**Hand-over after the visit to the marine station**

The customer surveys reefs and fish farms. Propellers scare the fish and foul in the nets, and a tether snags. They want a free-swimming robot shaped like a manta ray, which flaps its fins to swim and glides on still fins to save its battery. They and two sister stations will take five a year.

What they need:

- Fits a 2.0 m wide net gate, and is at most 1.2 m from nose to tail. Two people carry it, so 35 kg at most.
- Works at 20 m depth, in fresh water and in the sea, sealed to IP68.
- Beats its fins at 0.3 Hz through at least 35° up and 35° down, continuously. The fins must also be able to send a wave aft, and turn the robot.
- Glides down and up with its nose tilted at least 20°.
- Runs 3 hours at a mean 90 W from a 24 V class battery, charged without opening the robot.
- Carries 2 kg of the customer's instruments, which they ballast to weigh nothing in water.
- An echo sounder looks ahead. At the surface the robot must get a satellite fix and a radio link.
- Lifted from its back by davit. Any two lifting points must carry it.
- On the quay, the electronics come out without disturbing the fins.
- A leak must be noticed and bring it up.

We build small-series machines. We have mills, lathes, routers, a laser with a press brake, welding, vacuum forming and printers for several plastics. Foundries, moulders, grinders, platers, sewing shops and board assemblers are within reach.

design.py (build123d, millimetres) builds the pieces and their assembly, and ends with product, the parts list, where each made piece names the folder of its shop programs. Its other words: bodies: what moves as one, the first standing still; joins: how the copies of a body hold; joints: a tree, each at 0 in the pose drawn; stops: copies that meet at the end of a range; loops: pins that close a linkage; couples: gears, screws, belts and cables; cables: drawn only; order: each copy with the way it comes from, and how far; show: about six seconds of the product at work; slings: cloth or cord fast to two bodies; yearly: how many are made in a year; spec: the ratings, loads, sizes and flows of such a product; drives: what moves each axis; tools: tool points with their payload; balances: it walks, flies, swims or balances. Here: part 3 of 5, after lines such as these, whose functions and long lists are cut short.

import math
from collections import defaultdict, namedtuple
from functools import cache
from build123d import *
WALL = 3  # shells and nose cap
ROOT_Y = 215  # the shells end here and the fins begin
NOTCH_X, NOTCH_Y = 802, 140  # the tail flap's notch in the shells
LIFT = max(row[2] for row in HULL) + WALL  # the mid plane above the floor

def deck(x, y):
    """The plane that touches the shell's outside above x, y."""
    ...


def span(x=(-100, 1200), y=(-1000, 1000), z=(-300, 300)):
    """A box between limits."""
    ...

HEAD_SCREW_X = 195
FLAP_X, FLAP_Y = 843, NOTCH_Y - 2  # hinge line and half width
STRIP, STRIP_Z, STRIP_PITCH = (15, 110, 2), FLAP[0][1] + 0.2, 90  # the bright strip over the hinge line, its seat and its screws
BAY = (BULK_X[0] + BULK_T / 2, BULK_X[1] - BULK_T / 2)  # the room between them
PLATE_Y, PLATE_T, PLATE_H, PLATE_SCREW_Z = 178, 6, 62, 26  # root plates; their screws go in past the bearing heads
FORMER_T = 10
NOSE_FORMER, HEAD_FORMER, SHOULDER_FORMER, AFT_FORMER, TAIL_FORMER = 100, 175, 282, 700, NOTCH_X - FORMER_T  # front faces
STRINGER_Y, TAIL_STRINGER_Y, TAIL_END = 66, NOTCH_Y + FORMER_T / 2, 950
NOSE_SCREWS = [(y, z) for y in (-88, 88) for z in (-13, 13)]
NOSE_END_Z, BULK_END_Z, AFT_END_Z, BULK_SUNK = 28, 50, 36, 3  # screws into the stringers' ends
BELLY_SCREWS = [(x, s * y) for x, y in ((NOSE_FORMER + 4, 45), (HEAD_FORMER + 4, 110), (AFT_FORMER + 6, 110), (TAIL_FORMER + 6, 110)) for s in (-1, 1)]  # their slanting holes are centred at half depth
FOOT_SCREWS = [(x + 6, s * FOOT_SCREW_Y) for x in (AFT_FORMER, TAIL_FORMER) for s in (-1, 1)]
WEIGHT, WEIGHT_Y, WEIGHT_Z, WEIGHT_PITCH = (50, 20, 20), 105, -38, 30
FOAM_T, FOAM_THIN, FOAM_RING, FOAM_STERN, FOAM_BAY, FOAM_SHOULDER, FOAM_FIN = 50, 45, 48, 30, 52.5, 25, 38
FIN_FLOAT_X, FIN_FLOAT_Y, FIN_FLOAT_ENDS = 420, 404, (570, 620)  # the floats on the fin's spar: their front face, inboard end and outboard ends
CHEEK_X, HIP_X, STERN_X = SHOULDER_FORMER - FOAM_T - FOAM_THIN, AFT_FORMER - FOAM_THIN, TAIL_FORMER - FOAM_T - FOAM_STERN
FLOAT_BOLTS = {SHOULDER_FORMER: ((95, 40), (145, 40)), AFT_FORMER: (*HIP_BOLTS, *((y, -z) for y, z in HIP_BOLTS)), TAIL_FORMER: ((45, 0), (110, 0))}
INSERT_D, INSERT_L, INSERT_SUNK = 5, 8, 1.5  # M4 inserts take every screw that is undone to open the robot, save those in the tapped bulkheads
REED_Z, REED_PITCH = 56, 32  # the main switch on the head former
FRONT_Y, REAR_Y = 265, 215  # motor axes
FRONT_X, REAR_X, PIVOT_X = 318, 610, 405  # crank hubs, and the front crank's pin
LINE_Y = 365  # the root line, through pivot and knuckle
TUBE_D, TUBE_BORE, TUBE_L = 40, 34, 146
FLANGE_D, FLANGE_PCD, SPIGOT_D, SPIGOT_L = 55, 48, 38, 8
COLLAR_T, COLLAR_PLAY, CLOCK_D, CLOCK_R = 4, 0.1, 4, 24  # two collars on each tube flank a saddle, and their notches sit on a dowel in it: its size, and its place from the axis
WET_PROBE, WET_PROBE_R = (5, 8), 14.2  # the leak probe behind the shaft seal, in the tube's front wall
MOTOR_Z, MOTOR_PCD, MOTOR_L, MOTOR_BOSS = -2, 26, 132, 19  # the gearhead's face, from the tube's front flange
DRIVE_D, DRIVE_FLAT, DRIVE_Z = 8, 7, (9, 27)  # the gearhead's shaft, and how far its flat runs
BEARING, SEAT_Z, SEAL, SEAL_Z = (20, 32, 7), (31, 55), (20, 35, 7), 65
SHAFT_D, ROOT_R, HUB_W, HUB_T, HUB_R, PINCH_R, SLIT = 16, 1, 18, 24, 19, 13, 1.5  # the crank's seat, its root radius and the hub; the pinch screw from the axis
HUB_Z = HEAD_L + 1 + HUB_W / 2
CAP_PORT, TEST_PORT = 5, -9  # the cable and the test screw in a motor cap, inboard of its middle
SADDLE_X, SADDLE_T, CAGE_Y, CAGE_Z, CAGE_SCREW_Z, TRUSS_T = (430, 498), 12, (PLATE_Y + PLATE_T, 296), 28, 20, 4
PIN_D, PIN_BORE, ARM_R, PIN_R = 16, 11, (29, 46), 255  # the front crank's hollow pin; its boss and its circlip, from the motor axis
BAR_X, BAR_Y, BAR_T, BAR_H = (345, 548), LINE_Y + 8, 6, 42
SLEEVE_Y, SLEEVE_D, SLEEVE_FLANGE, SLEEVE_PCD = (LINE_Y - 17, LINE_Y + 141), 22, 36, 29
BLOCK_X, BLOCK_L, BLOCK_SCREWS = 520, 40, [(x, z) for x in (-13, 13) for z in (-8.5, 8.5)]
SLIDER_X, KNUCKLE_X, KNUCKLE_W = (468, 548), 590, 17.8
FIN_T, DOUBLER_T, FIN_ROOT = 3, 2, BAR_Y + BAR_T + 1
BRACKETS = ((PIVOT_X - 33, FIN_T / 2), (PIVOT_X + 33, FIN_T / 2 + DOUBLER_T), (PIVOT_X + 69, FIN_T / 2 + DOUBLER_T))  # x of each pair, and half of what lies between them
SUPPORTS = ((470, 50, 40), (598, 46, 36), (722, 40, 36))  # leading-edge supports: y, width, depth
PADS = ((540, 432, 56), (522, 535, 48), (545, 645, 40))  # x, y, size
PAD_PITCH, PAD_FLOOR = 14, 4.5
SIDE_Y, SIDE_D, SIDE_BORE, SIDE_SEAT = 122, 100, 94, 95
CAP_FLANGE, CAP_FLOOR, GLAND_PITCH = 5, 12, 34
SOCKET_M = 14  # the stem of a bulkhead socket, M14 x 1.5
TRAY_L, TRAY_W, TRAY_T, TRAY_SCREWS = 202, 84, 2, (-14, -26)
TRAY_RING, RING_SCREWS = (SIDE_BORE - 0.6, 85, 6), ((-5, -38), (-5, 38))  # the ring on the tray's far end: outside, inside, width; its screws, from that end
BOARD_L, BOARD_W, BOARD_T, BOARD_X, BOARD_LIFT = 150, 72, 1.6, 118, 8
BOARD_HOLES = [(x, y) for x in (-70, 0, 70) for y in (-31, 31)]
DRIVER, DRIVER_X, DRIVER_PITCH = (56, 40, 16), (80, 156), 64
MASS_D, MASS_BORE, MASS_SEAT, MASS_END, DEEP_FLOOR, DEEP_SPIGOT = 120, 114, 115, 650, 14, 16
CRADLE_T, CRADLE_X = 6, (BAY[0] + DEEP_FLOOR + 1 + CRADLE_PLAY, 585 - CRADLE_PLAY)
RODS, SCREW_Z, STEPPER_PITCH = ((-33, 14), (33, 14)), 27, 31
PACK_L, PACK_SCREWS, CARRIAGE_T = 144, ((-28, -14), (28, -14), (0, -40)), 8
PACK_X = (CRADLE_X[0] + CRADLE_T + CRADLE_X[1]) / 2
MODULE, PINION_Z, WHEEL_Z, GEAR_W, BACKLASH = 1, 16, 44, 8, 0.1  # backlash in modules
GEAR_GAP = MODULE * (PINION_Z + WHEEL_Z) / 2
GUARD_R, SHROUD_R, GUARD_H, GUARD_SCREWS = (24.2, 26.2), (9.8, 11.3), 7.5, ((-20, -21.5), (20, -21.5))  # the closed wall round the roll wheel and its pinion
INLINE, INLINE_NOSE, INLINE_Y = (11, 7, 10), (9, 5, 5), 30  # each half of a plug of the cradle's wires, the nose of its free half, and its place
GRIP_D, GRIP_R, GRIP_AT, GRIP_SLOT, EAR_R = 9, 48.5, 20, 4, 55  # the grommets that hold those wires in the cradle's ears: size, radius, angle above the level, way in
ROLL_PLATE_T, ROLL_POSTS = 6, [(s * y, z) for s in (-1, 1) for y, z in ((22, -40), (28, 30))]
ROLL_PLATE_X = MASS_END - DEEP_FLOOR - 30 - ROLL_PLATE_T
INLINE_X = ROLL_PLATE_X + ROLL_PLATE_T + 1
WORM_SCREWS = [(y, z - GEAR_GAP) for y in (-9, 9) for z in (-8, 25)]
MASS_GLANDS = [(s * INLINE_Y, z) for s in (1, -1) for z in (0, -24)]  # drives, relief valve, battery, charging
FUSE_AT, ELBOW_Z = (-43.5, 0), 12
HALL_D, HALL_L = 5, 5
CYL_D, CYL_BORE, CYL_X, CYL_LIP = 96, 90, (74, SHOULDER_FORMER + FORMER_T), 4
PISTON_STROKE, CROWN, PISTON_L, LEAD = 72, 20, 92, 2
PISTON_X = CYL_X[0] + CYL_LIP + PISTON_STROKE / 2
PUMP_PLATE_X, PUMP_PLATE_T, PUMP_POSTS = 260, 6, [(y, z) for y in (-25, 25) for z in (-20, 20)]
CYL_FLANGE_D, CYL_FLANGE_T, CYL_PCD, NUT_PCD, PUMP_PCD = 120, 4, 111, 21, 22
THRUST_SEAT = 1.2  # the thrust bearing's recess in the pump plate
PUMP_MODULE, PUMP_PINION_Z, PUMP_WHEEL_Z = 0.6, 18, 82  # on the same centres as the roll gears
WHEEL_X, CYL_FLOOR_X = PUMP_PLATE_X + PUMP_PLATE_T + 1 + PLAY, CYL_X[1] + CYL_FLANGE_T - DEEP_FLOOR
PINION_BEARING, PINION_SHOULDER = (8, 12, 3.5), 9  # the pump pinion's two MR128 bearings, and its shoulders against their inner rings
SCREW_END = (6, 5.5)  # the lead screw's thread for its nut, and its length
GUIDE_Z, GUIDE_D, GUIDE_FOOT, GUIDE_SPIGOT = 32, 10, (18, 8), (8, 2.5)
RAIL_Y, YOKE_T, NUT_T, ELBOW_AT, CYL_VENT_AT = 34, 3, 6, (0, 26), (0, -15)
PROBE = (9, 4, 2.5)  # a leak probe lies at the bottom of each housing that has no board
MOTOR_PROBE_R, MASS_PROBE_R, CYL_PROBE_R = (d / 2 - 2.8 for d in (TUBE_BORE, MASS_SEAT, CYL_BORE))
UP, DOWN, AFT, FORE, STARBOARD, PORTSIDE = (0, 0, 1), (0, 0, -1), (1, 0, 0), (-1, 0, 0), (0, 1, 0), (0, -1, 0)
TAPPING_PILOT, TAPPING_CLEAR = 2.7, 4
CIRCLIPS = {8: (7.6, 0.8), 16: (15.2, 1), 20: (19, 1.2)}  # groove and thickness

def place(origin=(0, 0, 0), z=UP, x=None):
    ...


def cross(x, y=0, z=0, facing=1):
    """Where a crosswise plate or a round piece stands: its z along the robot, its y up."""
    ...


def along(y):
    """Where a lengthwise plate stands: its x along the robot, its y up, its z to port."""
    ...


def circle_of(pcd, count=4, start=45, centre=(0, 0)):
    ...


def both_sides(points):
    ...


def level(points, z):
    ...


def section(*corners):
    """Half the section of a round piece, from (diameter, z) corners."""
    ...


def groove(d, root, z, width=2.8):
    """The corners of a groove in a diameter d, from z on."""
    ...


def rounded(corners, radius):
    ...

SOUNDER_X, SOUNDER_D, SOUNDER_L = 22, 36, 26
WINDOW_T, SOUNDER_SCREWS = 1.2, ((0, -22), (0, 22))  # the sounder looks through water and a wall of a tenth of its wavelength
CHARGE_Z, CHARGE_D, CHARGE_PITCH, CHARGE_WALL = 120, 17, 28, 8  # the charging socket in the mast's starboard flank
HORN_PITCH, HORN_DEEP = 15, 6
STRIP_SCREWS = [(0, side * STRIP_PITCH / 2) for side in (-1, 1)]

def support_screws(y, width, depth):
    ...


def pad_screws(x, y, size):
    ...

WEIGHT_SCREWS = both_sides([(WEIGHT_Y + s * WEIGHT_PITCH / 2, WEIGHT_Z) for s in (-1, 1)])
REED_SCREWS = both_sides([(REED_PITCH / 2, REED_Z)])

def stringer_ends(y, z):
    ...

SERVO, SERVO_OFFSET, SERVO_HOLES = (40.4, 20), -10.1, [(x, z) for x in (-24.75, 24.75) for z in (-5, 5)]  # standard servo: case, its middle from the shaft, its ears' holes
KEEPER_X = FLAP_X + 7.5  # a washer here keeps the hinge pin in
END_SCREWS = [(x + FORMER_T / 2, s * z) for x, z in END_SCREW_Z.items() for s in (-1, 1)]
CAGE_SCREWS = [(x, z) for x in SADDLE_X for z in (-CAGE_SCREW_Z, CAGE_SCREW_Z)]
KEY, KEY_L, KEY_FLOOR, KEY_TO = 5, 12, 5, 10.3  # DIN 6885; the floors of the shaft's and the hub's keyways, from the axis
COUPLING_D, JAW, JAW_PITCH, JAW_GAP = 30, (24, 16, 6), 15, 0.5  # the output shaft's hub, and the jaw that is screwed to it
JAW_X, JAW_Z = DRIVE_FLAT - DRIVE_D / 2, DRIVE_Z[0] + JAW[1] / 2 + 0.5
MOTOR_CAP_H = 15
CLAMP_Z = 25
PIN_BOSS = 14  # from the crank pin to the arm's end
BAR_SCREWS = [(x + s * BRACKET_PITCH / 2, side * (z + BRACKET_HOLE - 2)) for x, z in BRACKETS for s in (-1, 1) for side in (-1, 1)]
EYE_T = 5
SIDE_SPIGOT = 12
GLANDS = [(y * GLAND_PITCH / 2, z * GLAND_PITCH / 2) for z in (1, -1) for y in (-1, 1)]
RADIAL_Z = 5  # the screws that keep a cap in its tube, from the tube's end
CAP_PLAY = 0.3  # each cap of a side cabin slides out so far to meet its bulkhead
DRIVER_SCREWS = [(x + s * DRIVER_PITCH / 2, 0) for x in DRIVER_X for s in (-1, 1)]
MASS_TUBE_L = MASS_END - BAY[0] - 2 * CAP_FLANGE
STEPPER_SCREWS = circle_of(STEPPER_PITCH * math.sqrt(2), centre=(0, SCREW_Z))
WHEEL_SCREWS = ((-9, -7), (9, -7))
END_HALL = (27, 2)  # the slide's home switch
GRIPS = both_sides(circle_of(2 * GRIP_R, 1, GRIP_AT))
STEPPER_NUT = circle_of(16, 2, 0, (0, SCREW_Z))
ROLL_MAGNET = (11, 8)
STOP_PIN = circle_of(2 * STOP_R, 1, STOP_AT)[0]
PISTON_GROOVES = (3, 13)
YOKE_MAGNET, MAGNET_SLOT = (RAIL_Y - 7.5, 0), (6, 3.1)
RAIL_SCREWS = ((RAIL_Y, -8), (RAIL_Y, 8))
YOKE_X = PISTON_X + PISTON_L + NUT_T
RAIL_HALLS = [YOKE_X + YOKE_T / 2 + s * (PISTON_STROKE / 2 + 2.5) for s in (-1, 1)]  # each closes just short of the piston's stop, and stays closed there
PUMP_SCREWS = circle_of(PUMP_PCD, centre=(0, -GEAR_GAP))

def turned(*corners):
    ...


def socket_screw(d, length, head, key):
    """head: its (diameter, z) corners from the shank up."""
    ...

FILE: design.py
@cache
def make_cap_screw(d, length):
    head, key = {3: (5.5, 2.5), 4: (7, 3), 5: (8.5, 4)}[d]
    return socket_screw(d, length, [(d, 0), (head, 0), (head, 0.9 * d), (head - 0.2 * d, d)], key)


@cache
def make_button_screw(d, length):
    return socket_screw(d, length, [(d, 0), (1.9 * d, 0), (1.9 * d, 0.1 * d), (1.5 * d, 0.36 * d), (0.9 * d, 0.55 * d)], {3: 2, 4: 2.5}[d])


@cache
def make_sunk_screw(d, length):
    return socket_screw(d, length, [(d, -0.62 * d), (2.24 * d, 0)], {3: 2, 4: 2.5}[d])


@cache
def make_set_screw(d, length):
    return socket_screw(d, length, [(d, 0)], d / 2)


@cache
def make_tapping_screw(d, length):
    head, high = {2.9: (5.6, 2.4), 3.5: (6.6, 2.9)}[d]
    with BuildPart() as screw:
        revolve(section((0, -length), (0.2 * d, -length), (d, 0.8 * d - length), (d, 0), (head, 0), (head, 0.58 * high), (0.68 * head, high), (0, high)), Axis.Z)
        with BuildSketch(Plane.XY.offset(high)):
            Rectangle(d, 0.8)
            Rectangle(0.8, d)
        extrude(amount=-high / 2, mode=Mode.SUBTRACT)
    return screw.part


@cache
def make_shoulder_screw():  # ISO 7379, 8 x 20
    return socket_screw(6, 31, [(6, -20), (7.97, -20), (7.97, 0), (13, 0), (13, 5.5)], 4)


def hexagon_body(flats, height, bore):
    with BuildSketch() as outline:
        RegularPolygon(flats / 2, 6, major_radius=False, rotation=30)
        if bore:
            Circle(bore / 2, mode=Mode.SUBTRACT)
    return extrude(outline.sketch, height, UP, mode=Mode.PRIVATE)


@cache
def make_lock_nut(d):
    flats = {3: 5.5, 4: 7}[d]
    with BuildPart() as nut:
        add(hexagon_body(flats, 0.8 * d, d))
        revolve(section((d, 0.8 * d), (0.94 * flats, 0.8 * d), (0.8 * flats, d + 1), (d, d + 1)), Axis.Z)
    return nut.part


@cache
def make_thin_nut():  # ISO 4035, M6
    return hexagon_body(10, 3, SCREW_END[0])


@cache
def make_board_standoff():
    return hexagon_body(5.5, BOARD_LIFT, 3)


@cache
def make_post(length):
    with BuildPart() as post:
        add(hexagon_body(7, length, 0))
        Cylinder(2, 6, align=(Align.CENTER, Align.CENTER, Align.MAX))
        with Locations((0, 0, length)):
            Hole(2, 9)
    return post.part


@cache
def make_dowel(d, length):
    return turned((0, 0), (d - 0.6, 0), (d, 0.8), (d, length - 0.8), (d - 0.6, length), (0, length))


@cache
def make_pull_dowel():  # ISO 8735; an M4 screw in its end draws it out
    return turned((0, 8), (3.3, 8), (3.3, 0), (5.4, 0), (6, 0.8), (6, 27.2), (5.4, 28), (0, 28))


@cache
def make_clevis_pin():
    return turned((0, -23), (4.2, -23), (4.95, -22.4), *groove(4.95, 4, -21, 0.75), (4.95, 0), (8, 0), (8, 2), (0, 2))


@cache
def make_key():
    with BuildPart() as key:
        with BuildSketch():
            SlotOverall(KEY_L, KEY)
        extrude(amount=KEY)
    return key.part


@cache
def make_circlip(d):
    bore, thick = CIRCLIPS[d]
    with BuildPart() as clip:
        with BuildSketch():
            with Locations((-0.3, 0)):
                Circle(bore / 2 + 1.4)
            with Locations((bore / 2 + 1.3, 0)):
                RectangleRounded(3.2, 6, 1.2)
            Circle(bore / 2, mode=Mode.SUBTRACT)
            Rectangle(d, 1, align=(Align.MIN, Align.CENTER), mode=Mode.SUBTRACT)
        extrude(amount=thick)
    return clip.part


@cache
def make_e_clip(d):
    with BuildPart() as clip:
        with BuildSketch():
            Circle(4.5)
            Circle(d / 2, mode=Mode.SUBTRACT)
            Rectangle(8, 0.86 * d, align=(Align.MIN, Align.CENTER), mode=Mode.SUBTRACT)
        extrude(amount=0.7)
    return clip.part


@cache
def make_bush(d, length):
    """Polymer bush, sold oversize for an H7 hole and drawn as pressed in; its flange stands on z = 0."""
    flange, bore = {5: 11, 6: 12, 8: 15, 16: 24}[d], d + (0.04 if d < 10 else 0.08)
    return turned((bore, 1 - length), (d + 2, 1 - length), (d + 2, 0), (flange, 0), (flange, 1), (bore, 1))


@cache
def make_o_ring(bore, cord):
    with BuildPart() as ring:
        Torus((bore + cord) / 2, cord / 2)
    return ring.part


@cache
def make_bearing_inner():
    return turned((BEARING[0], 0), (23.8, 0), (23.8, BEARING[2]), (BEARING[0], BEARING[2]))


@cache
def make_bearing_outer():
    _, d, width = BEARING
    return turned((24.1, 0.3), (28, 0.3), (28, 0), (d, 0), (d, width), (28, width), (28, width - 0.3), (24.1, width - 0.3))


@cache
def make_pinion_bearing_inner():
    bore, _, width = PINION_BEARING
    return turned((bore, 0), (9.1, 0), (9.1, width), (bore, width))


@cache
def make_pinion_bearing_outer():
    _, d, width = PINION_BEARING
    return turned((9.3, 0.3), (11, 0.3), (11, 0), (d, 0), (d, width), (11, width), (11, width - 0.3), (9.3, width - 0.3))


@cache
def make_thrust_shaft_washer():
    return turned((8, 0), (18.8, 0), (18.8, 2), (16, 2), (16, 4.9), (8, 4.9))


@cache
def make_thrust_housing_washer():
    return turned((8.3, 5), (19, 5), (19, 7), (8.3, 7))


@cache
def make_shaft_seal():
    """Its open side, with the spring, faces the water at +z."""
    bore, d, width = SEAL
    return turned((bore + 2.6, 0), (d - 0.8, 0), (d, 0.7), (d, width), (d - 3.6, width), (d - 3.6, 2), (bore + 4.2, 2), (bore + 4.6, 5.4), (bore + 2.4, 5.6), (bore, 4), (bore + 2.6, 2))


@cache
def make_large_washer():
    return turned((4.3, 0), (12, 0), (12, 1), (4.3, 1))


WASHER_T = 1.6


@cache
def make_washer():  # ISO 7089, M6
    return turned((6.4, 0), (12, 0), (12, WASHER_T), (6.4, WASHER_T))


@cache
def make_insert():
    return turned((4, 0), (INSERT_D, 0), (INSERT_D, -INSERT_L), (4, -INSERT_L))


@cache
def make_leak_probe():
    with BuildPart() as probe:
        Box(*PROBE, align=(Align.CENTER, Align.CENTER, Align.MIN))
    return probe.part


@cache
def make_seal_probe():
    d, length = WET_PROBE
    return turned((0, 0), (d, 0), (d, -length), (0, -length))


@cache
def make_inline_plug():
    """It meets its socket at z = 0."""
    with BuildPart() as plug:
        Box(*INLINE, align=(Align.CENTER, Align.CENTER, Align.MAX))
        Box(*INLINE_NOSE, align=(Align.CENTER, Align.CENTER, Align.MIN))
    return plug.part


@cache
def make_inline_socket():
    with BuildPart() as socket:
        Box(*INLINE, align=(Align.CENTER, Align.CENTER, Align.MIN))
        Box(*INLINE_NOSE, align=(Align.CENTER, Align.CENTER, Align.MIN), mode=Mode.SUBTRACT)
    return socket.part


@cache
def make_wire_grommet():
    """Drawn as it is squeezed round two wires."""
    with BuildPart() as grommet:
        with BuildSketch():
            Circle(GRIP_D / 2)
            SlotCenterToCenter(3, 3, rotation=90, mode=Mode.SUBTRACT)
        extrude(amount=3)
    return grommet.part


@cache
def make_magnet():
    return turned((0, 0), (6, 0), (6, 3), (0, 3))


@cache
def make_hall_switch():
    return turned((0, 0), (HALL_D, 0), (HALL_D, HALL_L), (0, HALL_L))


def gear_motor_case(d, gear, can, length, boss, pcd, shaft, deep):
    """The gearhead's face is z = 0."""
    with BuildPart() as case:
        revolve(section((0, -length), (can - 4, -length), (can - 4, 10 - length), (can, 10 - length), (can, -gear), (d, -gear), (d, 0), (boss, 0), (boss, 2), (shaft + 0.1, 2), (shaft + 0.1, -8), (0, -8)), Axis.Z)
        with Locations(*circle_of(pcd)):
            Hole(1.5, deep)
    return case.part


def motor_shaft(d, flat, length, cut, inside=8):
    with BuildPart() as shaft:
        revolve(section((0, -inside), (d, -inside), (d, length - 0.4), (d - 0.8, length), (0, length)), Axis.Z)
        add(span((flat - d / 2, d), (-d, d), (length - cut, length)), mode=Mode.SUBTRACT)
    return shaft.part


@cache
def make_fin_motor():
    return gear_motor_case(32, 56, 30, MOTOR_L, MOTOR_BOSS, MOTOR_PCD, DRIVE_D, 7)


@cache
def make_fin_motor_shaft():
    return motor_shaft(DRIVE_D, DRIVE_FLAT, DRIVE_Z[1] - MOTOR_Z, DRIVE_Z[1] - DRIVE_Z[0])


@cache
def make_pump_motor():
    return gear_motor_case(28, 33, 27.7, 81, 16, PUMP_PCD, 6, 5)


@cache
def make_pump_motor_shaft():
    return motor_shaft(6, 5.5, 16, 12)


@cache
def make_roll_motor():
    """The shaft is on the z axis, and the motor lies toward +y."""
    with BuildPart() as case:
        add(span((-16, 16), (-14.5, 31.5), (-25, 0)))
        with BuildSketch(Plane((0, 31.5, -12.5), z_dir=STARBOARD)):
            Circle(12.2)
        extrude(amount=39)
        Cylinder(5, 0.8, align=(Align.CENTER, Align.CENTER, Align.MIN))
        Cylinder(3.05, 16, mode=Mode.SUBTRACT)
        with Locations(*[(y, z + GEAR_GAP) for y, z in WORM_SCREWS]):
            Hole(1.5, 5)
    return case.part


@cache
def make_roll_motor_shaft():
    return motor_shaft(6, 5.5, 14, 11)


STEPPER_L, STEPPER_SCREW_L = 40, 197


@cache
def make_stepper():
    """Four longer screws take the place of its own tie screws, and hold it by its back."""
    with BuildPart() as case:
        with BuildSketch(Plane.XY.offset(-STEPPER_L)) as outline:
            Rectangle(42.3, 42.3)
            chamfer(outline.vertices(), 4.5)
        extrude(amount=STEPPER_L)
        Cylinder(11, 2, align=(Align.CENTER, Align.CENTER, Align.MIN))
        Cylinder(4.05, 30, mode=Mode.SUBTRACT)
        with Locations(Plane.XY.offset(-STEPPER_L).reverse()):
            with GridLocations(STEPPER_PITCH, STEPPER_PITCH, 2, 2):
                CounterBoreHole(1.5, 1.7, STEPPER_L - 8)
    return case.part


@cache
def make_stepper_screw():
    return turned((0, -15), (8, -15), (8, STEPPER_SCREW_L - 1), (6, STEPPER_SCREW_L), (0, STEPPER_SCREW_L))


@cache
def make_stepper_nut():
    with BuildPart() as nut:
        revolve(section((8, -10), (10.2, -10), (10.2, 0), (22, 0), (22, 3.5), (10.2, 3.5), (10.2, 5), (8, 5)), Axis.Z)
        with Locations(*circle_of(16, 4, 0)):
            Hole(1.75)
    return nut.part


THRUST_X = PUMP_PLATE_X + THRUST_SEAT - 7
THREAD_L = THRUST_X - PISTON_X - PISTON_STROKE / 2 - 12
SCREW_SHOULDER = WHEEL_X + GEAR_W - THRUST_X


@cache
def make_lead_screw():
    """z = 0 is the collar that bears on the thrust bearing. A nut behind the wheel takes the pull when the piston is drawn in."""
    seat, d, end = WHEEL_X - THRUST_X, SCREW_END[0], SCREW_SHOULDER + SCREW_END[1]
    with BuildPart() as screw:
        revolve(section((0, -THREAD_L), (8, -THREAD_L), (10, 1 - THREAD_L), (10, -2), (14, -2), (14, 0), (8, 0), (8, SCREW_SHOULDER), (d, SCREW_SHOULDER), (d, end - 0.5), (d - 1, end), (0, end)), Axis.Z)
        add(span((3, 6), (-6, 6), (seat, seat + 20)), mode=Mode.SUBTRACT)
    return screw.part


@cache
def make_lead_nut():
    with BuildPart() as nut:
        revolve(section((10, -16), (14, -16), (14, 0), (28, 0), (28, NUT_T), (10, NUT_T)), Axis.Z)
        with Locations(*circle_of(NUT_PCD)):
            Hole(1.7)
    return nut.part


@cache
def make_battery():
    """Two layers of twelve 18650 cells between moulded end holders with threaded inserts; z runs from its middle."""
    with BuildPart() as pack:
        with BuildSketch(Plane.XY.offset(-PACK_L / 2)):
            add(rounded([(-53.5, 0), (-24, -51), (24, -51), (53.5, 0)], 9.5))
        extrude(amount=PACK_L)
        for side in (-1, 1):
            with BuildSketch(Plane.XY.offset(side * PACK_L / 2)):
                with Locations(*PACK_SCREWS):
                    Circle(2)
            extrude(amount=-side * 5, mode=Mode.SUBTRACT)
    return pack.part


@cache
def make_servo_driver():
    with BuildPart() as case:
        Box(*DRIVER, align=(Align.CENTER, Align.CENTER, Align.MAX))
        Box(DRIVER_PITCH + 8, 16, 4, align=(Align.CENTER, Align.CENTER, Align.MAX))
        with GridLocations(DRIVER_PITCH, 0, 2, 1):
            Hole(1.5)
    return case.part


GLAND_H, GLAND_L = 12, 11


def gland_body(top, bore, stem=10):
    """Bulkhead fitting with its own face seal; z = 0 seats on the cap."""
    with BuildPart() as gland:
        add(hexagon_body({10: 16, SOCKET_M: 19}[stem], 6, 0))
        Cylinder(stem / 2, GLAND_L, align=(Align.CENTER, Align.CENTER, Align.MAX))
        Cylinder(top / 2, GLAND_H, align=(Align.CENTER, Align.CENTER, Align.MIN))
        if bore:
            Hole(bore / 2)
    return gland.part


@cache
def make_penetrator():
    return gland_body(13, 6.4)


@cache
def make_vent_plug(stem):
    return gland_body(stem, 0, stem)


@cache
def make_depth_sensor():
    return gland_body(12, 0, SOCKET_M)


@cache
def make_charging_socket():
    """Its flange bears at z = 0, with the blanking cap above it; its moulded lead leaves toward -x."""
    with BuildPart() as socket:
        revolve(section((0, -15), (13, -15), (16, -13), (16, 0), (20, 0), (20, 2), (12, 2), (12, 4), (16, 4), (16, 16), (13, 18), (0, 18)), Axis.Z)
        with BuildSketch():
            SlotCenterToCenter(CHARGE_PITCH, 9)
            with GridLocations(CHARGE_PITCH, 0, 2, 1):
                Circle(TAPPING_CLEAR / 2, mode=Mode.SUBTRACT)
        extrude(amount=2)
    return socket.part


@cache
def make_relief_valve():
    return gland_body(14, 0)


@cache
def make_fuse_holder():
    with BuildPart() as holder:
        Box(10, 26, 12, align=(Align.CENTER, Align.CENTER, Align.MIN))
        with Locations((0, 0, 12)):
            CounterBoreHole(1.6, 3.1, 9.5)
    return holder.part


PLUG_L, PLUG_BEND, PLUG_ARM = 50, 31, 18  # a straight plug's end and an elbow plug's outlet, from the cap; the outlet from the axis
NOSE_M, NOSE_L, RING_D, RING_Z = 16, 22, 20, (13, 25)  # the socket's threaded nose, and the plug's ring, which stands wholly clear of the bulkhead
LOCK_RING = ((0, NOSE_L + 0.5), (NOSE_M, NOSE_L + 0.5), (NOSE_M, RING_Z[0]), (RING_D, RING_Z[0]), (RING_D, RING_Z[1]))


@cache
def make_socket():
    with BuildPart() as socket:
        add(gland_body(NOSE_M, 0, SOCKET_M))
        Cylinder(NOSE_M / 2, NOSE_L, align=(Align.CENTER, Align.CENTER, Align.MIN))
    return socket.part


@cache
def make_straight_plug():
    return turned(*LOCK_RING, (15, RING_Z[1] + 2), (14, PLUG_L - 8), (9, PLUG_L), (0, PLUG_L))


@cache
def make_elbow_plug():
    """Its cable leaves toward +x; the outlet swivels on the keyed insert until the ring is tightened."""
    with BuildPart() as plug:
        revolve(section(*LOCK_RING, (16, RING_Z[1] + 1), (16, PLUG_BEND + 5), (14, PLUG_BEND + 6), (0, PLUG_BEND + 6)), Axis.Z)
        with BuildSketch(Plane((0, 0, PLUG_BEND), z_dir=AFT)):
            Circle(4.5)
        extrude(amount=PLUG_ARM)
    return plug.part


@cache
def make_elbow_penetrator():
    """A banjo: the body is turned to where the cable must leave, here toward -x, after the stud is tightened on its seal."""
    with BuildPart() as elbow:
        add(hexagon_body(16, 5, 0))
        Cylinder(5, GLAND_L, align=(Align.CENTER, Align.CENTER, Align.MAX))
        revolve(section((0, 5), (11, 5), (11, 6), (14, 6), (14, ELBOW_Z + 6), (0, ELBOW_Z + 6)), Axis.Z)
        with Locations((0, 0, ELBOW_Z + 3.2)):
            Hole(3.2, 30)
        with BuildSketch(Plane((0, 0, ELBOW_Z), z_dir=FORE)):
            Circle(3.2)
        extrude(amount=10, mode=Mode.SUBTRACT)
    return elbow.part


@cache
def make_magnet_switch():
    """A potted reed switch; its two ears bear at z = 0."""
    with BuildPart() as switch:
        with BuildSketch():
            RectangleRounded(22, 10, 3)
        extrude(amount=25)
        with BuildSketch():
            SlotCenterToCenter(REED_PITCH, 9)
            with GridLocations(REED_PITCH, 0, 2, 1):
                Circle(TAPPING_CLEAR / 2, mode=Mode.SUBTRACT)
        extrude(amount=2.5)
    return switch.part


@cache
def make_echo_sounder():
    return turned((0, 0), (SOUNDER_D, 0), (SOUNDER_D, SOUNDER_L - 0.3), (SOUNDER_D - 0.6, SOUNDER_L), (0, SOUNDER_L))


@cache
def make_aerial():
    return turned((0, -12), (34, -12), (34, 0), (28, 8), (0, 8))


@cache
def make_tail_servo():
    """The shaft is on the z axis; the ears bear at z = 0."""
    with BuildPart() as case:
        with BuildSketch(Plane.XY.offset(-30)):
            with Locations((SERVO_OFFSET, 0)):
                RectangleRounded(*SERVO, 2)
        extrude(amount=39)
        with BuildSketch():
            with Locations((SERVO_OFFSET, 0)):
                RectangleRounded(56, 18, 2)
                with Locations(*SERVO_HOLES):
                    Circle(2.2, mode=Mode.SUBTRACT)
        extrude(amount=-2.5)
        Cylinder(6, 11, align=(Align.CENTER, Align.CENTER, Align.MIN))
        with Locations((0, 0, 11)):
            Hole(3.05, 8)
    return case.part


@cache
def make_tail_servo_spline():
    return turned((0, 3), (6, 3), (6, 17), (0, 17))


@cache
def make_servo_horn():
    with BuildPart() as horn:
        revolve(section((0, 0), (22, 0), (22, 2.5), (9, 2.5), (9, 6.5), (6, 6.5), (6, 1), (0, 1)), Axis.Z)
        with GridLocations(HORN_PITCH, 0, 2, 1):
            Hole(1.6)
    return horn.part


# ---------------------------------------------------------------- assembly
# Every screw in metal is set with a medium thread locker, which also keeps stainless from bare aluminium; O-rings, gears and lead screws are greased, and so is the room behind each shaft seal.
WORLD = Location((0, 0, LIFT), 90)  # the nose points to -y, and the port fin to +x
ROLLED = Rot(180, 0, 0)  # the port side is the starboard side rolled over
SIDES = {"starboard": Location(), "port": ROLLED}
places, bodies, joins, named = defaultdict(list), defaultdict(list), [], {}


def point(p, base=Location()):
    return [round(v, 3) for v in (WORLD * base * Pos(*p)).position]


def heading(way, base=Location()):
    return [round(v, 4) for v in (WORLD * base * Pos(*way)).position - (WORLD * base).position]


def join(copies, other, how):
    joins.extend([copy, other, how] for copy in ([copies] if isinstance(copies, str) else copies))


class Bench:
    """A sub-assembly: it names the copies and keeps the order in which they are fitted."""

    def __init__(self, name, base=Location(), body="frame"):
        self.name, self.base, self.body, self.steps = name, base, body, []

    def copy(self, piece, at, body=None):
        places[piece].append(WORLD * self.base * at)
        name = f"{piece}-{len(places[piece])}"
        bodies[body or self.body].append(name)
        return name

    def step(self, copies, way=None, travel=0, **how):
        self.steps.append({"put": copies, **({"from": heading(way, self.base), "travel": travel} if way else {}), **how})

    def fit(self, piece, at=Location(), way=None, travel=0, body=None, **how):
        copies = [self.copy(piece, one, body) for one in (at if isinstance(at, list) else [at])]
        self.step(copies, way, travel, **how)
        return copies if isinstance(at, list) else copies[0]

    def screws(self, piece, points, way, travel=None, body=None):
        """Screws whose heads bear at the points and face that way."""
        return self.fit(piece, [place(p, way) for p in points], way, travel or float(piece.rpartition("x")[2]) + 3, body)

    def bush(self, piece, at, way, housing, body=None):
        bush = self.fit(piece, place(at, way), way, 18, body)
        join(bush, housing, "press")
        return bush

    def probe(self, cap, at, radius, low=-1):
        """A leak probe on the end of a cap's spigot, at the bottom."""
        join(self.fit("Leak probe", at * Pos(0, low * radius, 0), tuple(Plane(at).z_dir), 8), cap, "glue")

    def inserts(self, plate, seats):
        """Threaded inserts, melted into a plastic plate."""
        for seat in seats:
            join(self.fit("Insert M4", seat, tuple(Plane(seat).z_dir), 12), plate, "press")

    def ring(self, piece, at):
        return self.fit(piece, at, in_place="opened")

    def take(self, other, way=None, travel=0):
        self.steps.append({"group": other.name, "steps": other.steps})
        self.step([f"@{other.name}"], way, travel)


def at_x(x, points, y=0):
    """Points of a crosswise plate, at x."""
    return [(x, y + a, b) for a, b in points]


def at_y(y, points):
    """Points of a lengthwise plate, at y."""
    return [(a, y, b) for a, b in points]

def motor_unit(side, end):
    """A gear motor in its watertight tube, with its crank."""
    crank_body = f"{side} {end} crank"
    here = place((FRONT_X + HUB_Z, FRONT_Y, 0), FORE, PORTSIDE) if end == "front" else place((REAR_X - HUB_Z, REAR_Y, 0), AFT, PORTSIDE)
    unit = Bench(f"{side} {end} motor unit", SIDES[side] * here)
    tube, low = unit.fit("Motor tube"), -1 if (side == "starboard") == (end == "front") else 1
    join(unit.fit("Seal probe", Pos(0, low * WET_PROBE_R, SPIGOT_L), UP, 12), tube, "glue")
    motor = [unit.copy("Fin motor", Pos(0, 0, MOTOR_Z)), unit.copy("Fin motor shaft", Pos(0, 0, MOTOR_Z), crank_body)]
    unit.step(motor, DOWN, TUBE_L + 25)
    unit.screws("Sunk screw M3x16", level(circle_of(MOTOR_PCD), SPIGOT_L), UP)
    shaft = unit.fit("Output shaft", Location(), UP, 25, crank_body)  # set off the tube's wall with a feeler; the gearhead's end play takes up the rest
    jaw = unit.fit("Shaft jaw", place((JAW_X, 0, JAW_Z), AFT, STARBOARD), AFT, 25, crank_body)
    unit.screws("Jaw screw M4x14", [(JAW_X + JAW[2], s * JAW_PITCH / 2, JAW_Z) for s in (-1, 1)], AFT, 25, crank_body)
    join(motor[1], jaw, "clamp")
    unit.ring("O-ring 35x2", Pos(0, 0, 4))
    head = Bench(f"{side} {end} bearing head", unit.base)
    housing = named[side, end, "head"] = head.fit("Bearing head")
    for z, way in zip(SEAT_Z, (DOWN, UP)):
        rings = [head.copy("Bearing outer ring", Pos(0, 0, z)), head.copy("Bearing inner ring", Pos(0, 0, z), crank_body)]
        head.step(rings, way, 45)
        join(rings[0], housing, "press")
    unit.take(head, UP, 100)
    unit.screws("Cap screw M3x10", level(circle_of(FLANGE_PCD), 5), UP, 100)
    unit.fit("Circlip 20", Pos(0, 0, SEAT_Z[1] + BEARING[2] + 0.1), UP, 40, crank_body)
    join(unit.fit("Shaft seal", Pos(0, 0, SEAL_Z), UP, 35), housing, "press")
    cap = Bench(f"{side} {end} motor cap", unit.base * place((0, 0, -TUBE_L), DOWN, AFT))
    lid = cap.fit("Motor cap")
    cap.ring("O-ring 31x2", Pos(0, 0, -5))
    cap.fit("Penetrator", Pos(CAP_PORT, 0, MOTOR_CAP_H), UP, 15)
    cap.screws("Test screw M4x10", [(TEST_PORT, 0, MOTOR_CAP_H)], UP)
    cap.probe(lid, place((0, 0, -9), DOWN, AFT), MOTOR_PROBE_R, low)
    unit.take(cap, DOWN, 15)
    unit.screws("Cap screw M3x10", level(circle_of(FLANGE_PCD), -TUBE_L - 5), DOWN, 35)
    unit.fit("Key", place((-KEY_FLOOR, 0, HUB_Z), FORE, UP), FORE, 30, crank_body)
    if end == "front":
        crank = Bench(f"{side} front crank", SIDES[side], crank_body)
        arm = crank.fit("Front crank", Pos(FRONT_X, FRONT_Y, 0))
        named[side, "pin"] = crank.fit("Crank pin", place((PIVOT_X, FRONT_Y, 0), STARBOARD, AFT), STARBOARD, 22)
        join(named[side, "pin"], arm, "press")
        crank.screws("Set screw M4x6", [(PIVOT_X + PIN_BOSS - 0.5, FRONT_Y + sum(ARM_R) / 2, 0)], AFT)
        unit.take(crank, UP, 125)
    else:
        arm = unit.fit("Rear crank", here.inverse() * cross(REAR_X, REAR_Y), UP, 25, crank_body)
    up = 1 if end == "front" else -1
    unit.screws("Cap screw M5x25", [(PINCH_R, up * HUB_T / 2, HUB_Z)], (0, up, 0), 30, crank_body)
    join(shaft, arm, "clamp")
    unit.fit("Circlip 16", Pos(0, 0, HUB_Z + HUB_W / 2 + 0.1), UP, 10, crank_body)
    named[side, end], named[side, end, "arm"] = motor, arm
    return unit, tube


def fin_drive(side):
    """Two motor units in a cage on the root plate."""
    drive, middle = Bench(f"{side} drive", SIDES[side]), (FRONT_Y + REAR_Y) / 2
    drive.fit("Root plate", along(CAGE_Y[0]))
    saddles = drive.fit("Cage saddle", [cross(x - SADDLE_T / 2) for x in SADDLE_X], STARBOARD, 10)
    for x, y, saddle in zip(SADDLE_X, (FRONT_Y, REAR_Y), saddles):
        join(drive.fit("Dowel 4x20", cross(x - SADDLE_T / 2 - COLLAR_T, y, -CLOCK_R), FORE, 20), saddle, "press")
    drive.screws("Cap screw M5x16", at_y(PLATE_Y, CAGE_SCREWS), PORTSIDE)
    drive.fit("Cage truss", along(CAGE_Y[1] + TRUSS_T), STARBOARD, 10)
    drive.screws("Button screw M4x12", at_y(CAGE_Y[1] + TRUSS_T, CAGE_SCREWS), STARBOARD)
    tubes = []
    for end in ("rear", "front"):
        unit, tube = motor_unit(side, end)
        drive.take(unit, UP, 70)
        tubes.append(tube)
    caps = drive.fit("Saddle cap", [cross(x - SADDLE_T / 2, middle) for x in SADDLE_X], UP, 30)
    drive.screws("Cap screw M5x40", [(x, middle, CLAMP_Z) for x in SADDLE_X], UP)
    for cap in caps:
        join(tubes, cap, "clamp")
    return drive


def root_linkage(side):
    """The root bar with its pivot sleeve, slider and knuckle."""
    root = Bench(f"{side} root linkage", SIDES[side], f"{side} fin")
    root.fit("Root bar", along(BAR_Y + BAR_T))
    sleeve = root.fit("Pivot sleeve", place((PIVOT_X, BAR_Y, 0), STARBOARD, AFT), PORTSIDE, 140)
    root.screws("Cap screw M3x10", at_y(BAR_Y - 4, circle_of(SLEEVE_PCD, centre=(PIVOT_X, 0))), PORTSIDE, 30)
    for y, way in zip(SLEEVE_Y, (PORTSIDE, STARBOARD)):
        root.bush("Bush 16x17", (PIVOT_X, y, 0), way, sleeve)
    root.fit("Plate bracket", [place((x, BAR_Y + BAR_T, s * z), (0, 0, s), (s, 0, 0)) for x, z in BRACKETS for s in (-1, 1)], STARBOARD, 10)
    root.screws("Cap screw M3x8", at_y(BAR_Y + BAR_T + 3, BAR_SCREWS), STARBOARD, 30)
    slide = Bench(f"{side} slider", SIDES[side], f"{side} fin")
    slide.fit("Slider block", place((BLOCK_X, LINE_Y, 0), STARBOARD, AFT))
    rod = named[side, "rod"] = slide.fit("Slider rod", place((KNUCKLE_X, LINE_Y, 0), AFT, UP), AFT, 85, f"{side} slider")
    named[side, "rod clip"] = slide.fit("Circlip 8", cross(SLIDER_X[0] - 0.8, LINE_Y, facing=1) * Rot(0, 0, 90), FORE, 10, f"{side} slider")
    slide.bush("Bush 5x5", (KNUCKLE_X, LINE_Y, EYE_T / 2), UP, rod, f"{side} slider")
    knuckle = slide.fit("Knuckle", place((REAR_X, LINE_Y, 0), PORTSIDE, AFT), AFT, 20, f"{side} knuckle")
    slide.fit("Clevis pin", Pos(KNUCKLE_X, LINE_Y, 10), UP, 28, f"{side} knuckle")
    slide.fit("E-clip 4", Pos(KNUCKLE_X, LINE_Y, -11), FORE, 15, f"{side} knuckle")
    for s in (-1, 1):
        slide.bush("Bush 8x7.5", (REAR_X, LINE_Y + s * KNUCKLE_W / 2, 0), (0, s, 0), knuckle, f"{side} knuckle")
    root.take(slide, PORTSIDE, 40)
    root.screws("Cap screw M3x12", [(BLOCK_X + x, BAR_Y + BAR_T, z) for x, z in BLOCK_SCREWS], STARBOARD)
    return root


def fin_skeleton(side):
    fin = Bench(f"{side} fin skeleton", SIDES[side], f"{side} fin")
    plate = fin.fit("Fin plate", Pos(0, 0, -FIN_T / 2))
    doublers = [fin.fit("Fin doubler", Pos(0, 0, z), way, 10) for z, way in ((FIN_T / 2, UP), (-FIN_T / 2 - DOUBLER_T, DOWN))]
    join(doublers, plate, "glue")
    for size, row in zip(("inner", "middle", "outer"), SUPPORTS):
        named[side, "support", size] = fin.fit(f"Edge support {size}", Location(), FORE, 300)
    for size, (x, y, _) in zip(("inner", "middle", "outer"), PADS):
        fin.fit(f"Skin pad {size}", Pos(x, y, FIN_T / 2), UP, 30)
        fin.fit(f"Skin pad {size}", place((x, y, -FIN_T / 2), DOWN, FORE), DOWN, 30)
    for screws, floor, piece in (([p for row in SUPPORTS for p in support_screws(*row)], PAD_FLOOR - 2, "Cap screw M3x12"), ([p for row in PADS for p in pad_screws(*row)], PAD_FLOOR, "Cap screw M3x16")):
        fin.fit("Lock nut M3", [place(p, DOWN, AFT) for p in level(screws, -FIN_T / 2 - floor)], DOWN, 40)
        fin.screws(piece, level(screws, FIN_T / 2 + floor), UP, 55)
    for piece, x in (("Fin float front", FIN_FLOAT_X), ("Fin float rear", FIN_FLOAT_X + FOAM_FIN)):
        join(fin.fit(piece, cross(x), UP, 30), doublers[0], "glue")
        join(fin.fit(piece, place((x + FOAM_FIN, 0, 0), FORE, STARBOARD), DOWN, 30), doublers[1], "glue")
    return fin


def capped(name, piece, at, ring, ring_z, fittings=()):
    """A cabin's cap with its O-ring and its bulkhead fittings."""
    cap = Bench(name, at)
    cap.fit(piece)
    cap.ring(ring, Pos(0, 0, ring_z - 4.4))
    for fitting, (x, y) in fittings:
        cap.fit(fitting, place((x, y, 0), DOWN, FORE if fitting != "Elbow penetrator" else AFT), DOWN, 20)
    return cap


def radial_screws(bench, x, d):
    for y, z in circle_of(2):
        bench.screws("Sunk screw M3x10", [(x, y * (d / 2 - 0.04), z * (d / 2 - 0.04))], (0, y, z), 30)


def side_cabin(side, board, front, rear):
    """The fittings in the caps, upper ones first: front from port to starboard, rear from starboard to port."""
    y, x = SIDE_Y * (1 if side == "starboard" else -1), BAY[0] + CAP_FLOOR
    cabin = Bench(f"{side} cabin")
    cabin.take(capped(f"{side} front cap", "Cabin cap", cross(BAY[0], y), "O-ring 92x2", CAP_FLANGE + SIDE_SPIGOT, zip(front, GLANDS)))
    cabin.fit("Tray", Pos(x, y, 0), AFT, 20)
    cabin.screws("Cap screw M4x8", [(x + TRAY_T, y, z) for z in TRAY_SCREWS], AFT, 220)
    cabin.fit("Tray ring", cross(x + TRAY_L, y), AFT, 15)
    cabin.screws("Tapping screw 2.9x9.5", [(x + TRAY_L + a, y + b, 0) for a, b in RING_SCREWS], UP, 55)
    cabin.fit("Servo driver", [Pos(x + dx, y, -TRAY_T) for dx in DRIVER_X], DOWN, 55)
    cabin.screws("Cap screw M3x6", [(x + dx, y, 0) for dx, _ in DRIVER_SCREWS], UP, 60)
    holes = [(x + BOARD_X + a, y + b) for a, b in BOARD_HOLES]
    cabin.fit("Board standoff", [Pos(*p) for p in level(holes, 0)], UP, 55)
    cabin.screws("Cap screw M3x5", level(holes, -TRAY_T), DOWN, 55)
    cabin.fit(board, Pos(x + BOARD_X, y, BOARD_LIFT), UP, 50)
    cabin.screws("Cap screw M3x5", level(holes, BOARD_LIFT + BOARD_T), UP, 50)
    cabin.fit("Cabin tube", cross(BAY[0] + CAP_FLANGE + CAP_PLAY, y), AFT, 225)
    cabin.take(capped(f"{side} rear cap", "Cabin cap", cross(BAY[1], y, facing=-1), "O-ring 92x2", CAP_FLANGE + SIDE_SPIGOT, zip(rear, GLANDS)), AFT, 20)
    return cabin


def mass_cabin():
    """It is built standing on its rear cap: the cradle is set in its bush, meshed and plugged in where all of that is seen, and only then do the tube and the front cap go over it."""
    front, rear, pack = CRADLE_X[0], CRADLE_X[1], (PACK_X - PACK_L / 2, PACK_X + PACK_L / 2)
    carriage = Bench("carriage", body="carriage")
    carriage.fit("Battery", cross(PACK_X))
    for piece, x, s in (("Carriage front", pack[0], -1), ("Carriage rear", pack[1], 1)):
        outer, way = x + s * CARRIAGE_T, (s, 0, 0)
        plate = carriage.fit(piece, cross(x, facing=s), way, 10)
        carriage.screws("Sunk screw M4x12", at_x(outer, PACK_SCREWS), way)
        named["carriage", s] = carriage.bush("Bush 8x7.5", (outer, *RODS[1]), way, plate)
        if s > 0:
            join(carriage.fit("Magnet", cross(outer - 3, END_HALL[0], END_HALL[1] - 4), way, 8), plate, "glue")
        else:
            named["stepper nut"] = carriage.fit("Stepper nut", cross(x + 3.5, 0, SCREW_Z, -1), AFT, 160)
            carriage.screws("Button screw M3x10", at_x(x + 3.5, STEPPER_NUT), AFT, 160)
    cradle = Bench("cradle", body="cradle")
    plate = named["cradle", 1] = cradle.fit("Cradle rear", cross(rear))
    join(cradle.fit("Dowel 8x20", cross(rear), AFT, 12), plate, "press")
    join(cradle.fit("Hall switch", cross(rear, *END_HALL), AFT, 30), plate, "glue")
    for (y, z), angle in zip(GRIPS, (-GRIP_AT, GRIP_AT)):
        join(cradle.fit("Wire grommet", cross(rear, y, z) * Rot(0, 0, angle), FORE, 8), plate, "glue")
    named["stepper"] = [cradle.copy("Stepper", cross(rear - STEPPER_L, 0, SCREW_Z, -1)), cradle.copy("Stepper screw", cross(rear - STEPPER_L, 0, SCREW_Z, -1), "pitch screw")]
    cradle.step(named["stepper"], FORE, 10)
    cradle.screws("Sunk screw M3x45", at_x(rear + CRADLE_T, STEPPER_SCREWS), AFT)
    cradle.fit("Guide rod", [cross(front + CRADLE_T, *p) for p in RODS], FORE, 240)
    cradle.screws("Sunk screw M4x12", at_x(rear + CRADLE_T, RODS), AFT, 30)
    wheel = named["roll wheel"] = cradle.fit("Roll wheel", cross(rear + CRADLE_T), AFT, 20)
    cradle.screws("Sunk screw M3x12", at_x(rear + CRADLE_T + GEAR_W, WHEEL_SCREWS), AFT, 22)
    join(cradle.fit("Magnet", cross(rear + CRADLE_T + GEAR_W - 3, *ROLL_MAGNET), AFT, 12), wheel, "glue")
    named["stop pin"] = cradle.fit("Dowel 5x14", cross(rear + CRADLE_T, *STOP_PIN), AFT, 18)
    join(named["stop pin"], wheel, "press")
    cradle.take(carriage, FORE, 210)
    plate = named["cradle", -1] = cradle.fit("Cradle front", cross(front), FORE, 12)
    cradle.screws("Sunk screw M4x12", at_x(front, RODS), FORE)
    join(cradle.fit("Cradle pin", cross(front + CRADLE_T, facing=-1), FORE, 12), plate, "press")
    roll, face = Bench("roll drive"), ROLL_PLATE_X + ROLL_PLATE_T
    plate = roll.fit("Roll plate", cross(ROLL_PLATE_X))
    join(roll.fit("Hall switch", cross(ROLL_PLATE_X, *ROLL_MAGNET), FORE, 10), plate, "glue")
    named["roll"] = [roll.copy("Roll motor", cross(face, 0, -GEAR_GAP, -1)), roll.copy("Roll motor shaft", cross(face, 0, -GEAR_GAP, -1), "roll pinion")]
    roll.step(named["roll"], AFT, 20)
    roll.screws("Sunk screw M3x10", at_x(ROLL_PLATE_X, WORM_SCREWS), FORE, 22)
    roll.bush("Bush 8x5.5", (ROLL_PLATE_X, 0, 0), FORE, plate)
    guard = roll.fit("Wire guard", cross(ROLL_PLATE_X), FORE, 45)
    roll.screws("Tapping screw 2.9x13", at_x(face, GUARD_SCREWS), AFT, 30)
    mates = {name: cross(INLINE_X + INLINE[2], side * INLINE_Y) for name, side in (("Battery", -1), ("Stepper", 1))}
    for name, at in mates.items():
        join(roll.fit(f"{name} socket", at, AFT, 15), guard, "glue")
    named["roll pinion"] = roll.fit("Pinion", cross(ROLL_PLATE_X - 0.5, 0, -GEAR_GAP, -1) * Rot(0, 0, PINION_TURN), FORE, 12, "roll pinion")
    join(named["roll pinion"], named["roll"][1], "glue")  # the flat carries the torque; retaining compound keeps the pinion on
    places["Roll motor shaft"][0] *= Rot(0, 0, PINION_TURN)
    cabin = Bench("mass cabin")
    cabin.take(capped("mass rear cap", "Mass rear cap", cross(MASS_END, facing=-1), "O-ring 112x2", CAP_FLANGE + DEEP_SPIGOT,
                      zip(("Power socket", "Penetrator", "Relief valve", "Penetrator"), [(-y, z) for y, z in MASS_GLANDS[::-1]])))
    cabin.probe("Mass rear cap-1", cross(MASS_END - CAP_FLANGE - DEEP_SPIGOT, facing=-1), MASS_PROBE_R)
    cabin.fit("Fuse holder", cross(MASS_END - DEEP_FLOOR, *FUSE_AT, -1), FORE, 20)
    cabin.screws("Cap screw M3x8", at_x(MASS_END - DEEP_FLOOR - 2.5, [FUSE_AT]), FORE, 25)
    cabin.fit("Post 30", [cross(MASS_END - DEEP_FLOOR, *p, -1) for p in ROLL_POSTS], FORE, 20)
    cabin.take(roll, FORE, 35)
    cabin.screws("Sunk screw M4x12", at_x(ROLL_PLATE_X, ROLL_POSTS), FORE, 25)
    cabin.take(cradle, FORE, 20)
    for (name, at), side in zip(mates.items(), (-1, 1)):  # each plug comes in from the side, and is pushed home
        path = [[round(v * run, 3) for v in heading(way)] for way, run in ((FORE, INLINE_NOSE[2] + 1), ((0, side, 0), 40))]
        join(cabin.fit(f"{name} plug", at, path=path), f"{name} socket-1", "press")
    cabin.fit("Mass tube", cross(BAY[0] + CAP_FLANGE), FORE, MASS_TUBE_L + 10)
    radial_screws(cabin, MASS_END - CAP_FLANGE - RADIAL_Z, MASS_D)
    lid = capped("mass front cap", "Mass front cap", cross(BAY[0]), "O-ring 112x2", CAP_FLANGE + DEEP_SPIGOT)
    lid.bush("Bush 8x7.5", (0, 0, DEEP_FLOOR), UP, "Mass front cap-1")
    cabin.take(lid, FORE, 25)
    radial_screws(cabin, BAY[0] + CAP_FLANGE + RADIAL_Z, MASS_D)
    return cabin


PINION_TURN, PUMP_TURN = 180 / PINION_Z, 180 / PUMP_PINION_Z  # half a tooth, to mesh


def pinion_bearing(bench, x, way, housing):
    at = cross(x, 0, -GEAR_GAP)
    rings = [bench.copy("Pinion bearing outer ring", at), bench.copy("Pinion bearing inner ring", at, "pump pinion")]
    bench.step(rings, way, 12)
    join(rings[0], housing, "press")


def buoyancy_unit():
    back, end = PUMP_PLATE_X + PUMP_PLATE_T, CYL_X[1] + CYL_FLANGE_T
    piston = Bench("piston", body="piston")
    piston.fit("Piston", cross(PISTON_X))
    piston.ring("O-ring 85x3", [cross(PISTON_X + z + 2) for z in PISTON_GROOVES])
    piston.fit("Lead nut", cross(PISTON_X + PISTON_L), AFT, 20)
    yoke = piston.fit("Piston yoke", cross(YOKE_X), AFT, 10)
    join(piston.fit("Magnet", place((YOKE_X + YOKE_T / 2, YOKE_MAGNET[0] - 1.5, YOKE_MAGNET[1]), STARBOARD), AFT, 8), yoke, "glue")
    piston.screws("Sunk screw M3x16", at_x(YOKE_X + YOKE_T, circle_of(NUT_PCD)), AFT, 25)
    pump = Bench("piston drive")
    plate = pump.fit("Pump plate", cross(PUMP_PLATE_X))
    pump.bush("Bush 8x5.5", (back, 0, 0), AFT, plate)
    pinion_bearing(pump, back - PINION_BEARING[2], AFT, plate)
    axis = cross(PUMP_PLATE_X, 0, -GEAR_GAP)
    named["pump"] = [pump.copy("Pump motor", axis), pump.copy("Pump motor shaft", axis * Rot(0, 0, PUMP_TURN), "pump pinion")]
    pump.step(named["pump"], FORE, 20)
    pump.screws("Sunk screw M3x10", at_x(back, PUMP_SCREWS), AFT, 22)
    pump.fit("Guide pin", cross(PUMP_PLATE_X, 0, GUIDE_Z), FORE, 95)
    pump.screws("Cap screw M5x10", [(back, 0, GUIDE_Z)], AFT, 25)
    rail = pump.fit("Switch rail", cross(PUMP_PLATE_X, RAIL_Y, facing=-1), FORE, 95)
    pump.screws("Tapping screw 2.9x16", at_x(back, RAIL_SCREWS), AFT, 30)
    join(pump.fit("Hall switch", [place((x, RAIL_Y - 4, 0), STARBOARD) for x in RAIL_HALLS], STARBOARD, 20), rail, "glue")
    washers = [pump.copy("Thrust housing washer", cross(THRUST_X)), pump.copy("Thrust shaft washer", cross(THRUST_X), "lead screw")]
    pump.step(washers, FORE, 95)
    screw = pump.fit("Lead screw", cross(THRUST_X), FORE, 115, "lead screw")
    join(pump.fit("Screw wheel", cross(WHEEL_X), AFT, 15, "lead screw"), screw, "glue")  # retaining compound takes up the flat's play
    pump.fit("Washer M6", cross(WHEEL_X + GEAR_W), AFT, 10, "lead screw")
    pump.fit("Thin nut M6", cross(WHEEL_X + GEAR_W + WASHER_T), AFT, 10, "lead screw")  # with thread lock
    named["pump pinion"] = pump.fit("Pump pinion", cross(WHEEL_X, 0, -GEAR_GAP) * Rot(0, 0, PUMP_TURN), AFT, 15, "pump pinion")
    unit = Bench("buoyancy unit")
    unit.take(capped("buoyancy cap", "Buoyancy cap", cross(end, facing=-1), "O-ring 87x2", CYL_FLANGE_T + DEEP_SPIGOT, [("Elbow penetrator", ELBOW_AT), ("Vent plug", CYL_VENT_AT)]))
    unit.probe("Buoyancy cap-1", cross(CYL_X[1] - DEEP_SPIGOT, facing=-1), CYL_PROBE_R)
    unit.fit("Post 16", [cross(end - DEEP_FLOOR, *p, -1) for p in PUMP_POSTS], FORE, 20)
    pinion_bearing(unit, CYL_FLOOR_X, FORE, "Buoyancy cap-1")
    unit.take(pump, FORE, 20)  # the pinion's journal sets the plate before its screws are tightened
    unit.screws("Cap screw M4x12", at_x(PUMP_PLATE_X, PUMP_POSTS), FORE, 115)
    unit.take(piston, FORE, 60)
    unit.fit("Buoyancy cylinder", cross(CYL_X[0]), FORE, 185)
    radial_screws(unit, CYL_X[1] - RADIAL_Z, CYL_D)
    return unit


def trim_weights(bench, face, facing):
    bench.fit("Trim weight", [cross(face, s * WEIGHT_Y, WEIGHT_Z, facing) for s in (-1, 1)], DOWN, 45)
    bench.screws("Cap screw M4x18", at_x(face - facing * FORMER_T, WEIGHT_SCREWS), (-facing, 0, 0), 70)


def floats(bench, x, piece):
    """A float on each side, bolted to the former at x."""
    bolted = bench.fit(piece, [cross(x - FOAM_T * (s > 0), facing=s) for s in (-1, 1)], FORE, 10)
    bolts = both_sides(FLOAT_BOLTS[x])
    bench.fit("Large washer", [cross(x - FOAM_T - 1, *p) for p in bolts], FORE, 5)
    bench.screws("Cap screw M4x60", at_x(x - FOAM_T - 1, bolts), FORE)
    return bolted


def deck_seat(x, y, side, over):
    """A place on the back (side 1) or the belly (side -1), so far over the shell's outside."""
    return (Location() if side > 0 else ROLLED) * deck(x, side * y).offset(over).location


def with_inserts(piece, x):
    """A crosswise former, with its inserts for the shells and the root formers."""
    plate = Bench(piece.lower() + " with inserts")
    seats = [deck_seat(*p, side, -WALL - INSERT_SUNK) for side, points in ((-1, BELLY_SCREWS), (1, FOOT_SCREWS)) for p in points if x < p[0] < x + FORMER_T]
    seats += [place((u, s * ROOT_Y, z), (0, s, 0)) for u, z in END_SCREWS if x < u < x + FORMER_T for s in (-1, 1)]
    plate.inserts(plate.fit(piece, cross(x)), seats)
    return plate


def head():
    grid = Bench("head")
    grid.take(with_inserts("Shoulder former", SHOULDER_FORMER))
    trim_weights(grid, SHOULDER_FORMER, -1)
    for s, behind in zip((-1, 1), floats(grid, SHOULDER_FORMER, "Head float")):
        join(grid.fit("Cheek float", cross(CHEEK_X + FOAM_THIN * (s < 0), facing=s), FORE, 10), behind, "glue")
    for side, y in (("starboard", STRINGER_Y), ("port", -STRINGER_Y)):
        grid.inserts(grid.fit(f"Head stringer {side}", along(y + FORMER_T / 2), UP, 150), [deck_seat(HEAD_SCREW_X, y, 1, -WALL - INSERT_SUNK)])
    grid.take(with_inserts("Head former", HEAD_FORMER), DOWN, 150)
    grid.fit("Magnet switch", cross(HEAD_FORMER, 0, REED_Z, -1), FORE, 10)
    grid.screws("Tapping screw 3.5x9.5", at_x(HEAD_FORMER - 2.5, REED_SCREWS), FORE, 30)
    for k in range(2):
        grid.fit("Cylinder float", cross((HEAD_FORMER + FORMER_T + SHOULDER_FORMER) / 2 + (k - 1) * FOAM_RING), UP, 150)
    grid.take(with_inserts("Nose former", NOSE_FORMER), FORE, 10)
    grid.screws("Tapping screw 3.5x25", at_x(NOSE_FORMER, stringer_ends(STRINGER_Y, NOSE_END_Z)), FORE)
    grid.take(buoyancy_unit(), AFT, 250)
    grid.screws("Tapping screw 3.5x13", at_x(CYL_X[1] + CYL_FLANGE_T, circle_of(CYL_PCD)), AFT, 45)
    nose = Bench("nose")
    nose.fit("Nose cap")
    nose.fit("Echo sounder", cross(SOUNDER_X), AFT, 85)
    nose.fit("Large washer", [cross(SOUNDER_X + SOUNDER_L, *p) for p in SOUNDER_SCREWS], AFT, 60)
    nose.screws("Tapping screw 3.5x9.5", at_x(SOUNDER_X + SOUNDER_L + 1, SOUNDER_SCREWS), AFT, 65)
    grid.take(nose, FORE, 35)
    grid.screws("Tapping screw 3.5x22", at_x(NOSE_FORMER + FORMER_T, NOSE_SCREWS), AFT)
    return grid


def tail():
    grid, y = Bench("tail"), NOTCH_Y + FORMER_T
    grid.take(with_inserts("Aft former", AFT_FORMER))
    pin_side = grid.fit("Pin stringer", along(y), AFT, 20)
    grid.fit("Servo stringer", along(-NOTCH_Y), AFT, 20)
    grid.screws("Tapping screw 3.5x25", at_x(AFT_FORMER, stringer_ends(TAIL_STRINGER_Y, AFT_END_Z)), FORE, 50)
    hip = grid.fit("Hip float", cross(HIP_X), FORE, 10)
    grid.fit("Keel float", [ROLLED * cross(HIP_X + FOAM_THIN * (s < 0), facing=s) for s in (-1, 1)], FORE, 10)
    grid.fit("Large washer", [cross(HIP_X - 1, *p) for p in both_sides(FLOAT_BOLTS[AFT_FORMER])], FORE, 5)
    grid.screws("Cap screw M4x55", at_x(HIP_X - 1, both_sides(FLOAT_BOLTS[AFT_FORMER])), FORE)
    join(grid.fit("Waist float", cross(HIP_X - FOAM_THIN), FORE, 10), hip, "glue")
    stern = Bench("tail former")
    stern.take(with_inserts("Tail former", TAIL_FORMER))
    for s, behind in zip((-1, 1), floats(stern, TAIL_FORMER, "Tail float")):
        join(stern.fit("Stern float", cross(STERN_X + FOAM_STERN * (s < 0), facing=s), FORE, 10), behind, "glue")
    grid.take(stern, DOWN, 115)
    trim_weights(grid, AFT_FORMER + FORMER_T, 1)
    grid.bush("Bush 6x10", (FLAP_X, NOTCH_Y, 0), PORTSIDE, pin_side)
    flap = Bench("flap", body="flap")
    flap.fit("Tail flap", Pos(FLAP_X, 0, 0))
    flap.fit("Flap strip", Pos(FLAP_X, 0, STRIP_Z), UP, 10)
    flap.screws("Tapping screw 2.9x9.5", [(FLAP_X + x, y, STRIP_Z + STRIP[2]) for x, y in STRIP_SCREWS], UP)
    horn = flap.fit("Servo horn", place((FLAP_X, HORN_DEEP - FLAP_Y, 0), PORTSIDE, AFT), PORTSIDE, 12)
    flap.screws("Tapping screw 2.9x13", [(FLAP_X + s * HORN_PITCH / 2, HORN_DEEP - FLAP_Y - 2.5, 0) for s in (-1, 1)], PORTSIDE, 22)
    grid.take(flap, AFT, 160)
    grid.fit("Pull dowel", place((FLAP_X, y - 0.5, 0), PORTSIDE), STARBOARD, 100, "flap")
    grid.fit("Large washer", place((KEEPER_X, y, 0), STARBOARD), STARBOARD, 70)
    grid.screws("Tapping screw 3.5x9.5", [(KEEPER_X, y + 1, 0)], STARBOARD, 80)
    seat = place((FLAP_X, -y, 0), STARBOARD, AFT)
    named["tail"] = [grid.copy("Tail servo", seat), grid.copy("Tail servo spline", seat, "flap")]
    grid.step(named["tail"], PORTSIDE, 90)
    join(horn, named["tail"][1], "press")  # the splines carry the torque, and the far bush keeps the horn on them
    grid.screws("Tapping screw 3.5x9.5", [(FLAP_X + SERVO_OFFSET + x, -y - 2.5, z) for x, z in SERVO_HOLES], PORTSIDE, 80)
    return grid


def shell_screws(bench, piece, points, side, travel, over=0):
    for x, y in points:
        seat = deck_seat(x, y, side, over)
        bench.fit(piece, seat, tuple(Plane(seat).z_dir), travel)


def socket_at(side, end, inward, row):
    """A socket of the starboard (1) or port (-1) cabin: in its front (-1) or rear (1) cap, inboard (1) or outboard (-1), above (1) or below (-1)."""
    return BAY[end > 0], side * (SIDE_Y - inward * GLAND_PITCH / 2), row * GLAND_PITCH / 2
